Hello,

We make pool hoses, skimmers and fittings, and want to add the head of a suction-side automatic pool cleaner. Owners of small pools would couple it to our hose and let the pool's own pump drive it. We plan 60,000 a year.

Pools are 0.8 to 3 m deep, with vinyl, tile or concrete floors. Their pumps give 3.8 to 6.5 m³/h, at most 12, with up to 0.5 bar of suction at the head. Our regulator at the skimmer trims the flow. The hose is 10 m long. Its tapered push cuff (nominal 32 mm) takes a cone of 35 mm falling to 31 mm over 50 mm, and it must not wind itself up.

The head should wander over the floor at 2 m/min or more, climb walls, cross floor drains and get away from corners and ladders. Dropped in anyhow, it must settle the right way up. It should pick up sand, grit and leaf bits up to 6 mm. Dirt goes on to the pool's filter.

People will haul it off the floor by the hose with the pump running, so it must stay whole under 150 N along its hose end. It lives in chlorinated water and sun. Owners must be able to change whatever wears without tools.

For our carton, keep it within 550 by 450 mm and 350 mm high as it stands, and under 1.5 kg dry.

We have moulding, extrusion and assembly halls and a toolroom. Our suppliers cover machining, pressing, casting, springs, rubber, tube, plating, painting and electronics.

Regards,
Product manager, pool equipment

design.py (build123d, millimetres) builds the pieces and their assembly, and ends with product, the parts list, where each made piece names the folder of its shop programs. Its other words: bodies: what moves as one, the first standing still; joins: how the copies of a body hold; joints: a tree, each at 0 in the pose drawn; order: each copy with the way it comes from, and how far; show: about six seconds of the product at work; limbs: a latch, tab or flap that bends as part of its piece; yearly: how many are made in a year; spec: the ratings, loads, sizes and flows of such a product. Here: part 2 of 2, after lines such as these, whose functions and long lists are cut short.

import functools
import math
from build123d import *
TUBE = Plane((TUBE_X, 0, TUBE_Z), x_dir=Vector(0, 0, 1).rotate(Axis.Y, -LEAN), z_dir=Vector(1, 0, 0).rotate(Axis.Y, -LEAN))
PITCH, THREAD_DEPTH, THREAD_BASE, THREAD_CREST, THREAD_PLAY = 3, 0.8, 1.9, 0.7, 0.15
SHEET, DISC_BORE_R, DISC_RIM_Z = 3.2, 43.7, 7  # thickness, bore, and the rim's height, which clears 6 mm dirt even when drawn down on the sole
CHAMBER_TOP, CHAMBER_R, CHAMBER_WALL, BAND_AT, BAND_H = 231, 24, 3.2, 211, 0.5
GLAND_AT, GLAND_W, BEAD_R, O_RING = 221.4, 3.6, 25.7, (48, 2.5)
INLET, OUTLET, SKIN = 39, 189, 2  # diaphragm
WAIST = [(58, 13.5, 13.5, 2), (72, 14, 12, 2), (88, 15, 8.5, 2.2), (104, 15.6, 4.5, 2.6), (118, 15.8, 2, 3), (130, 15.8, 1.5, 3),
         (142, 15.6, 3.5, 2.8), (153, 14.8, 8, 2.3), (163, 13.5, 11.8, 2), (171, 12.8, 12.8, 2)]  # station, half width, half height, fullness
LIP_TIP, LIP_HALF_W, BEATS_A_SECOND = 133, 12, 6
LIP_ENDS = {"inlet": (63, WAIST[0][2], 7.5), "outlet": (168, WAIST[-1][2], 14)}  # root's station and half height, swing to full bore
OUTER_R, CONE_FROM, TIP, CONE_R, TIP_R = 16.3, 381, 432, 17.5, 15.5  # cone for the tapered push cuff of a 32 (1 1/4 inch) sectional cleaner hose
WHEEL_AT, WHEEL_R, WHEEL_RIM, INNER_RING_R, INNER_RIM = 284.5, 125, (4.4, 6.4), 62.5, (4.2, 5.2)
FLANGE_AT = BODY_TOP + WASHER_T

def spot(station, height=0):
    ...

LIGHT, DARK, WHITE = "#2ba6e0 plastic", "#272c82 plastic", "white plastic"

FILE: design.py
UP, DOWN, FRONT = list(TUBE.z_dir), list(-TUBE.z_dir), list(TUBE.x_dir)


def moulded(name, material, finish):
    return {name: {"folder": name.lower().replace(" ", "_"), "material": material, "finish": finish}}


def lip(name, side, root, half_height, swing):
    """One flat wall of the diaphragm, from a round end to the waist."""
    (x0, x1), (z0, z1) = sorted((side * 0.5, side * CHAMBER_R)), sorted((root - INLET, LIP_TIP - INLET))
    return {"name": name, "of": "Diaphragm-1", "box": [[x0, -LIP_HALF_W, z0], [x1, LIP_HALF_W, z1]], "at": spot(root, side * (half_height + SKIN / 2)),
            "axis": list(TUBE.y_dir * (side if root < LIP_TIP else -side)), "range": [0, swing]}


def screwed(copy, way, engaged, travel):
    """A step of the order: it is brought down along the tube, and screwed home."""
    return {"put": [copy], "path": [[c * engaged for c in way], [c * travel for c in way]], "lead": PITCH, "at": spot(0)}


LIPS = [lip(f"{wall} {end} lip", side, *sizes) for end, sizes in LIP_ENDS.items() for wall, side in (("upper", 1), ("lower", -1))]
OPEN = {one["name"]: one["range"][1] for one in LIPS}

product = {
    "name": "Suction-side automatic pool cleaner",
    "yearly": 60000,
    # Pool grades: UV-stabilised ASA and PP, polyether TPU of 80 Shore A, TPE of 35 Shore A
    # No acetal, which chlorine cracks
    # Chamber and hand nut are of PP, so that their threads strip off the cores
    "pieces": {
        **moulded("Finned disc", "TPU", DARK),
        **moulded("Foot pad", "TPU", LIGHT),
        **moulded("Foot weight", "zinc", "#2ba6e0 paint"),
        **moulded("Body", "ASA", LIGHT),
        **moulded("Float shell with lip", "ASA", LIGHT),
        **moulded("Float shell with rebate", "ASA", LIGHT),
        "Ballast": {"folder": "ballast", "material": "mild steel S235", "finish": "zinc steel"},
        **moulded("Ballast cap", "ASA", LIGHT),
        **moulded("Chamber", "PP", DARK),
        **moulded("Diaphragm", "TPE", "#d9dc78 plastic"),
        **moulded("Retaining ring", "PP", WHITE),
        **moulded("Inner pipe", "PP", WHITE),
        "O-ring": {"bought": f"ORING {O_RING[0]}x{O_RING[1]}", "material": "rubber EPDM"},
        **moulded("Lock ring", "PP", WHITE),
        **moulded("Cartridge nut", "PP", WHITE),
        **moulded("Thrust washer", "HDPE", WHITE),
        **moulded("Outer pipe", "ASA", DARK),
        **moulded("Hand nut", "PP", LIGHT),
        **moulded("Deflector wheel", "PP", LIGHT),
    },
    "bodies": {
        "disc": ["Finned disc-1"],
        "head": ["Body-1", "Foot pad-1", "Foot weight-1", "Float shell with lip-1", "Float shell with rebate-1", "Ballast-1", "Ballast cap-1", "Ballast cap-2", "Chamber-1", "Diaphragm-1",
                 "Retaining ring-1", "Inner pipe-1", "O-ring-1", "Lock ring-1", "Cartridge nut-1", "Thrust washer-1", "Hand nut-1"],
        "hose pipe": ["Outer pipe-1"],
        "deflector": ["Deflector wheel-1"],
    },
    # Hand nut and cartridge nut hold by their moulded threads, locked by detent and lock ring. The diaphragm and the foot pad stretch over what they grip
    "joins": [
        ["Float shell with lip-1", "Float shell with rebate-1", "weld"],
        ["Float shell with lip-1", "Body-1", "glue"],
        ["Float shell with rebate-1", "Body-1", "glue"],
        ["Ballast-1", "Body-1", "glue"],  # bedded in silicone, so that it can't hammer with the beat
        ["Ballast cap-1", "Body-1", "glue"],
        ["Ballast cap-2", "Body-1", "glue"],
        ["Foot pad-1", "Body-1", "snap"],
        ["Chamber-1", "Body-1", "snap"],
        ["Diaphragm-1", "Chamber-1", "snap"],
        ["Retaining ring-1", "Diaphragm-1", "snap"],
        ["Inner pipe-1", "Diaphragm-1", "snap"],
        ["Lock ring-1", "Cartridge nut-1", "snap"],
        ["Hand nut-1", "Body-1", "snap"],  # the detent
        ["Deflector wheel-1", "Hand nut-1", "snap"],
    ],
    "joints": [
        {"name": "head turn", "type": "hinge", "on": "disc", "moves": "head", "at": [0, 0, DISC_RIM_Z + SHEET / 2], "axis": [0, 0, 1]},
        {"name": "hose swivel", "type": "hinge", "on": "head", "moves": "hose pipe", "at": spot(FLANGE_AT), "axis": UP},
        {"name": "deflector spin", "type": "hinge", "on": "head", "moves": "deflector", "at": spot(WHEEL_AT), "axis": UP},
    ],
    "limbs": LIPS,
    "order": [
        {"put": ["Body-1"]},
        {"group": "float", "steps": [{"put": ["Float shell with rebate-1"]}, {"put": ["Float shell with lip-1"], "from": [0, 1, 0], "travel": 10}]},
        {"put": ["@float"], "from": FRONT, "travel": 30},
        {"put": ["Ballast cap-1"], "from": [0, 1, 0], "travel": 15},
        {"put": ["Ballast-1"], "from": [0, -1, 0], "travel": 60},
        {"put": ["Ballast cap-2"], "from": [0, -1, 0], "travel": 15},
        {"group": "valve", "steps": [{"put": ["Diaphragm-1"]}, {"put": ["Retaining ring-1"], "from": UP, "travel": 15}, {"put": ["Inner pipe-1"], "from": UP, "travel": 25}]},
        {"group": "cartridge", "steps": [{"put": ["Chamber-1"]}, {"put": ["@valve"], "from": DOWN, "travel": 400}, {"put": ["O-ring-1"], "from": UP, "travel": 220},
                                         screwed("Cartridge nut-1", UP, 4 * PITCH, 215), {"put": ["Lock ring-1"], "from": UP, "travel": 215}]},
        {"put": ["@cartridge"], "from": DOWN, "travel": 450},
        {"put": ["Thrust washer-1"], "from": UP, "travel": 180},
        {"put": ["Outer pipe-1"], "from": UP, "travel": 185},
        screwed("Hand nut-1", UP, 4 * PITCH, 190),
        {"group": "foot", "steps": [{"put": ["Foot pad-1"]}, {"put": ["Foot weight-1"], "from": [0, 0, 1], "travel": 25}]},
        {"put": ["@foot"], "from": [0, 0, -1], "travel": 30},
        {"put": ["Finned disc-1"], "from": [0, 0, -1], "travel": 35},  # stretched over the sole
        {"put": ["Deflector wheel-1"], "from": UP, "travel": 175},
    ],
    "show": [{"move": {**{name: swing * (stroke % 2) for name, swing in OPEN.items()}, "head turn": 5 * stroke, "hose swivel": -5 * stroke, "deflector spin": 10 * stroke},
              "seconds": 0.5 / BEATS_A_SECOND, "steady": True} for stroke in range(1, 73)],
    "spec": {
        "grams": 1300,
        "depth_m": 3,
        "use": "outdoor, wet",
        "loads": [{"on": "Outer pipe-1", "newtons": 150, "way": UP, "at": spot(TIP)}],  # pulled off the floor by its hose, with the pump running
        # The main stream, and the ring gap from the chamber to the hose. The 0.5 bar is suction, not pressure
        "flows": [{"of": "water", "bar": 0.5, "in": spot(INLET + 3), "out": spot(TIP - 2), "open": OPEN, "bore": 20},
                  {"of": "water", "bar": 0.5, "in": spot(WAIST[4][0], 12), "out": spot(TIP - 2)}],
    },
}
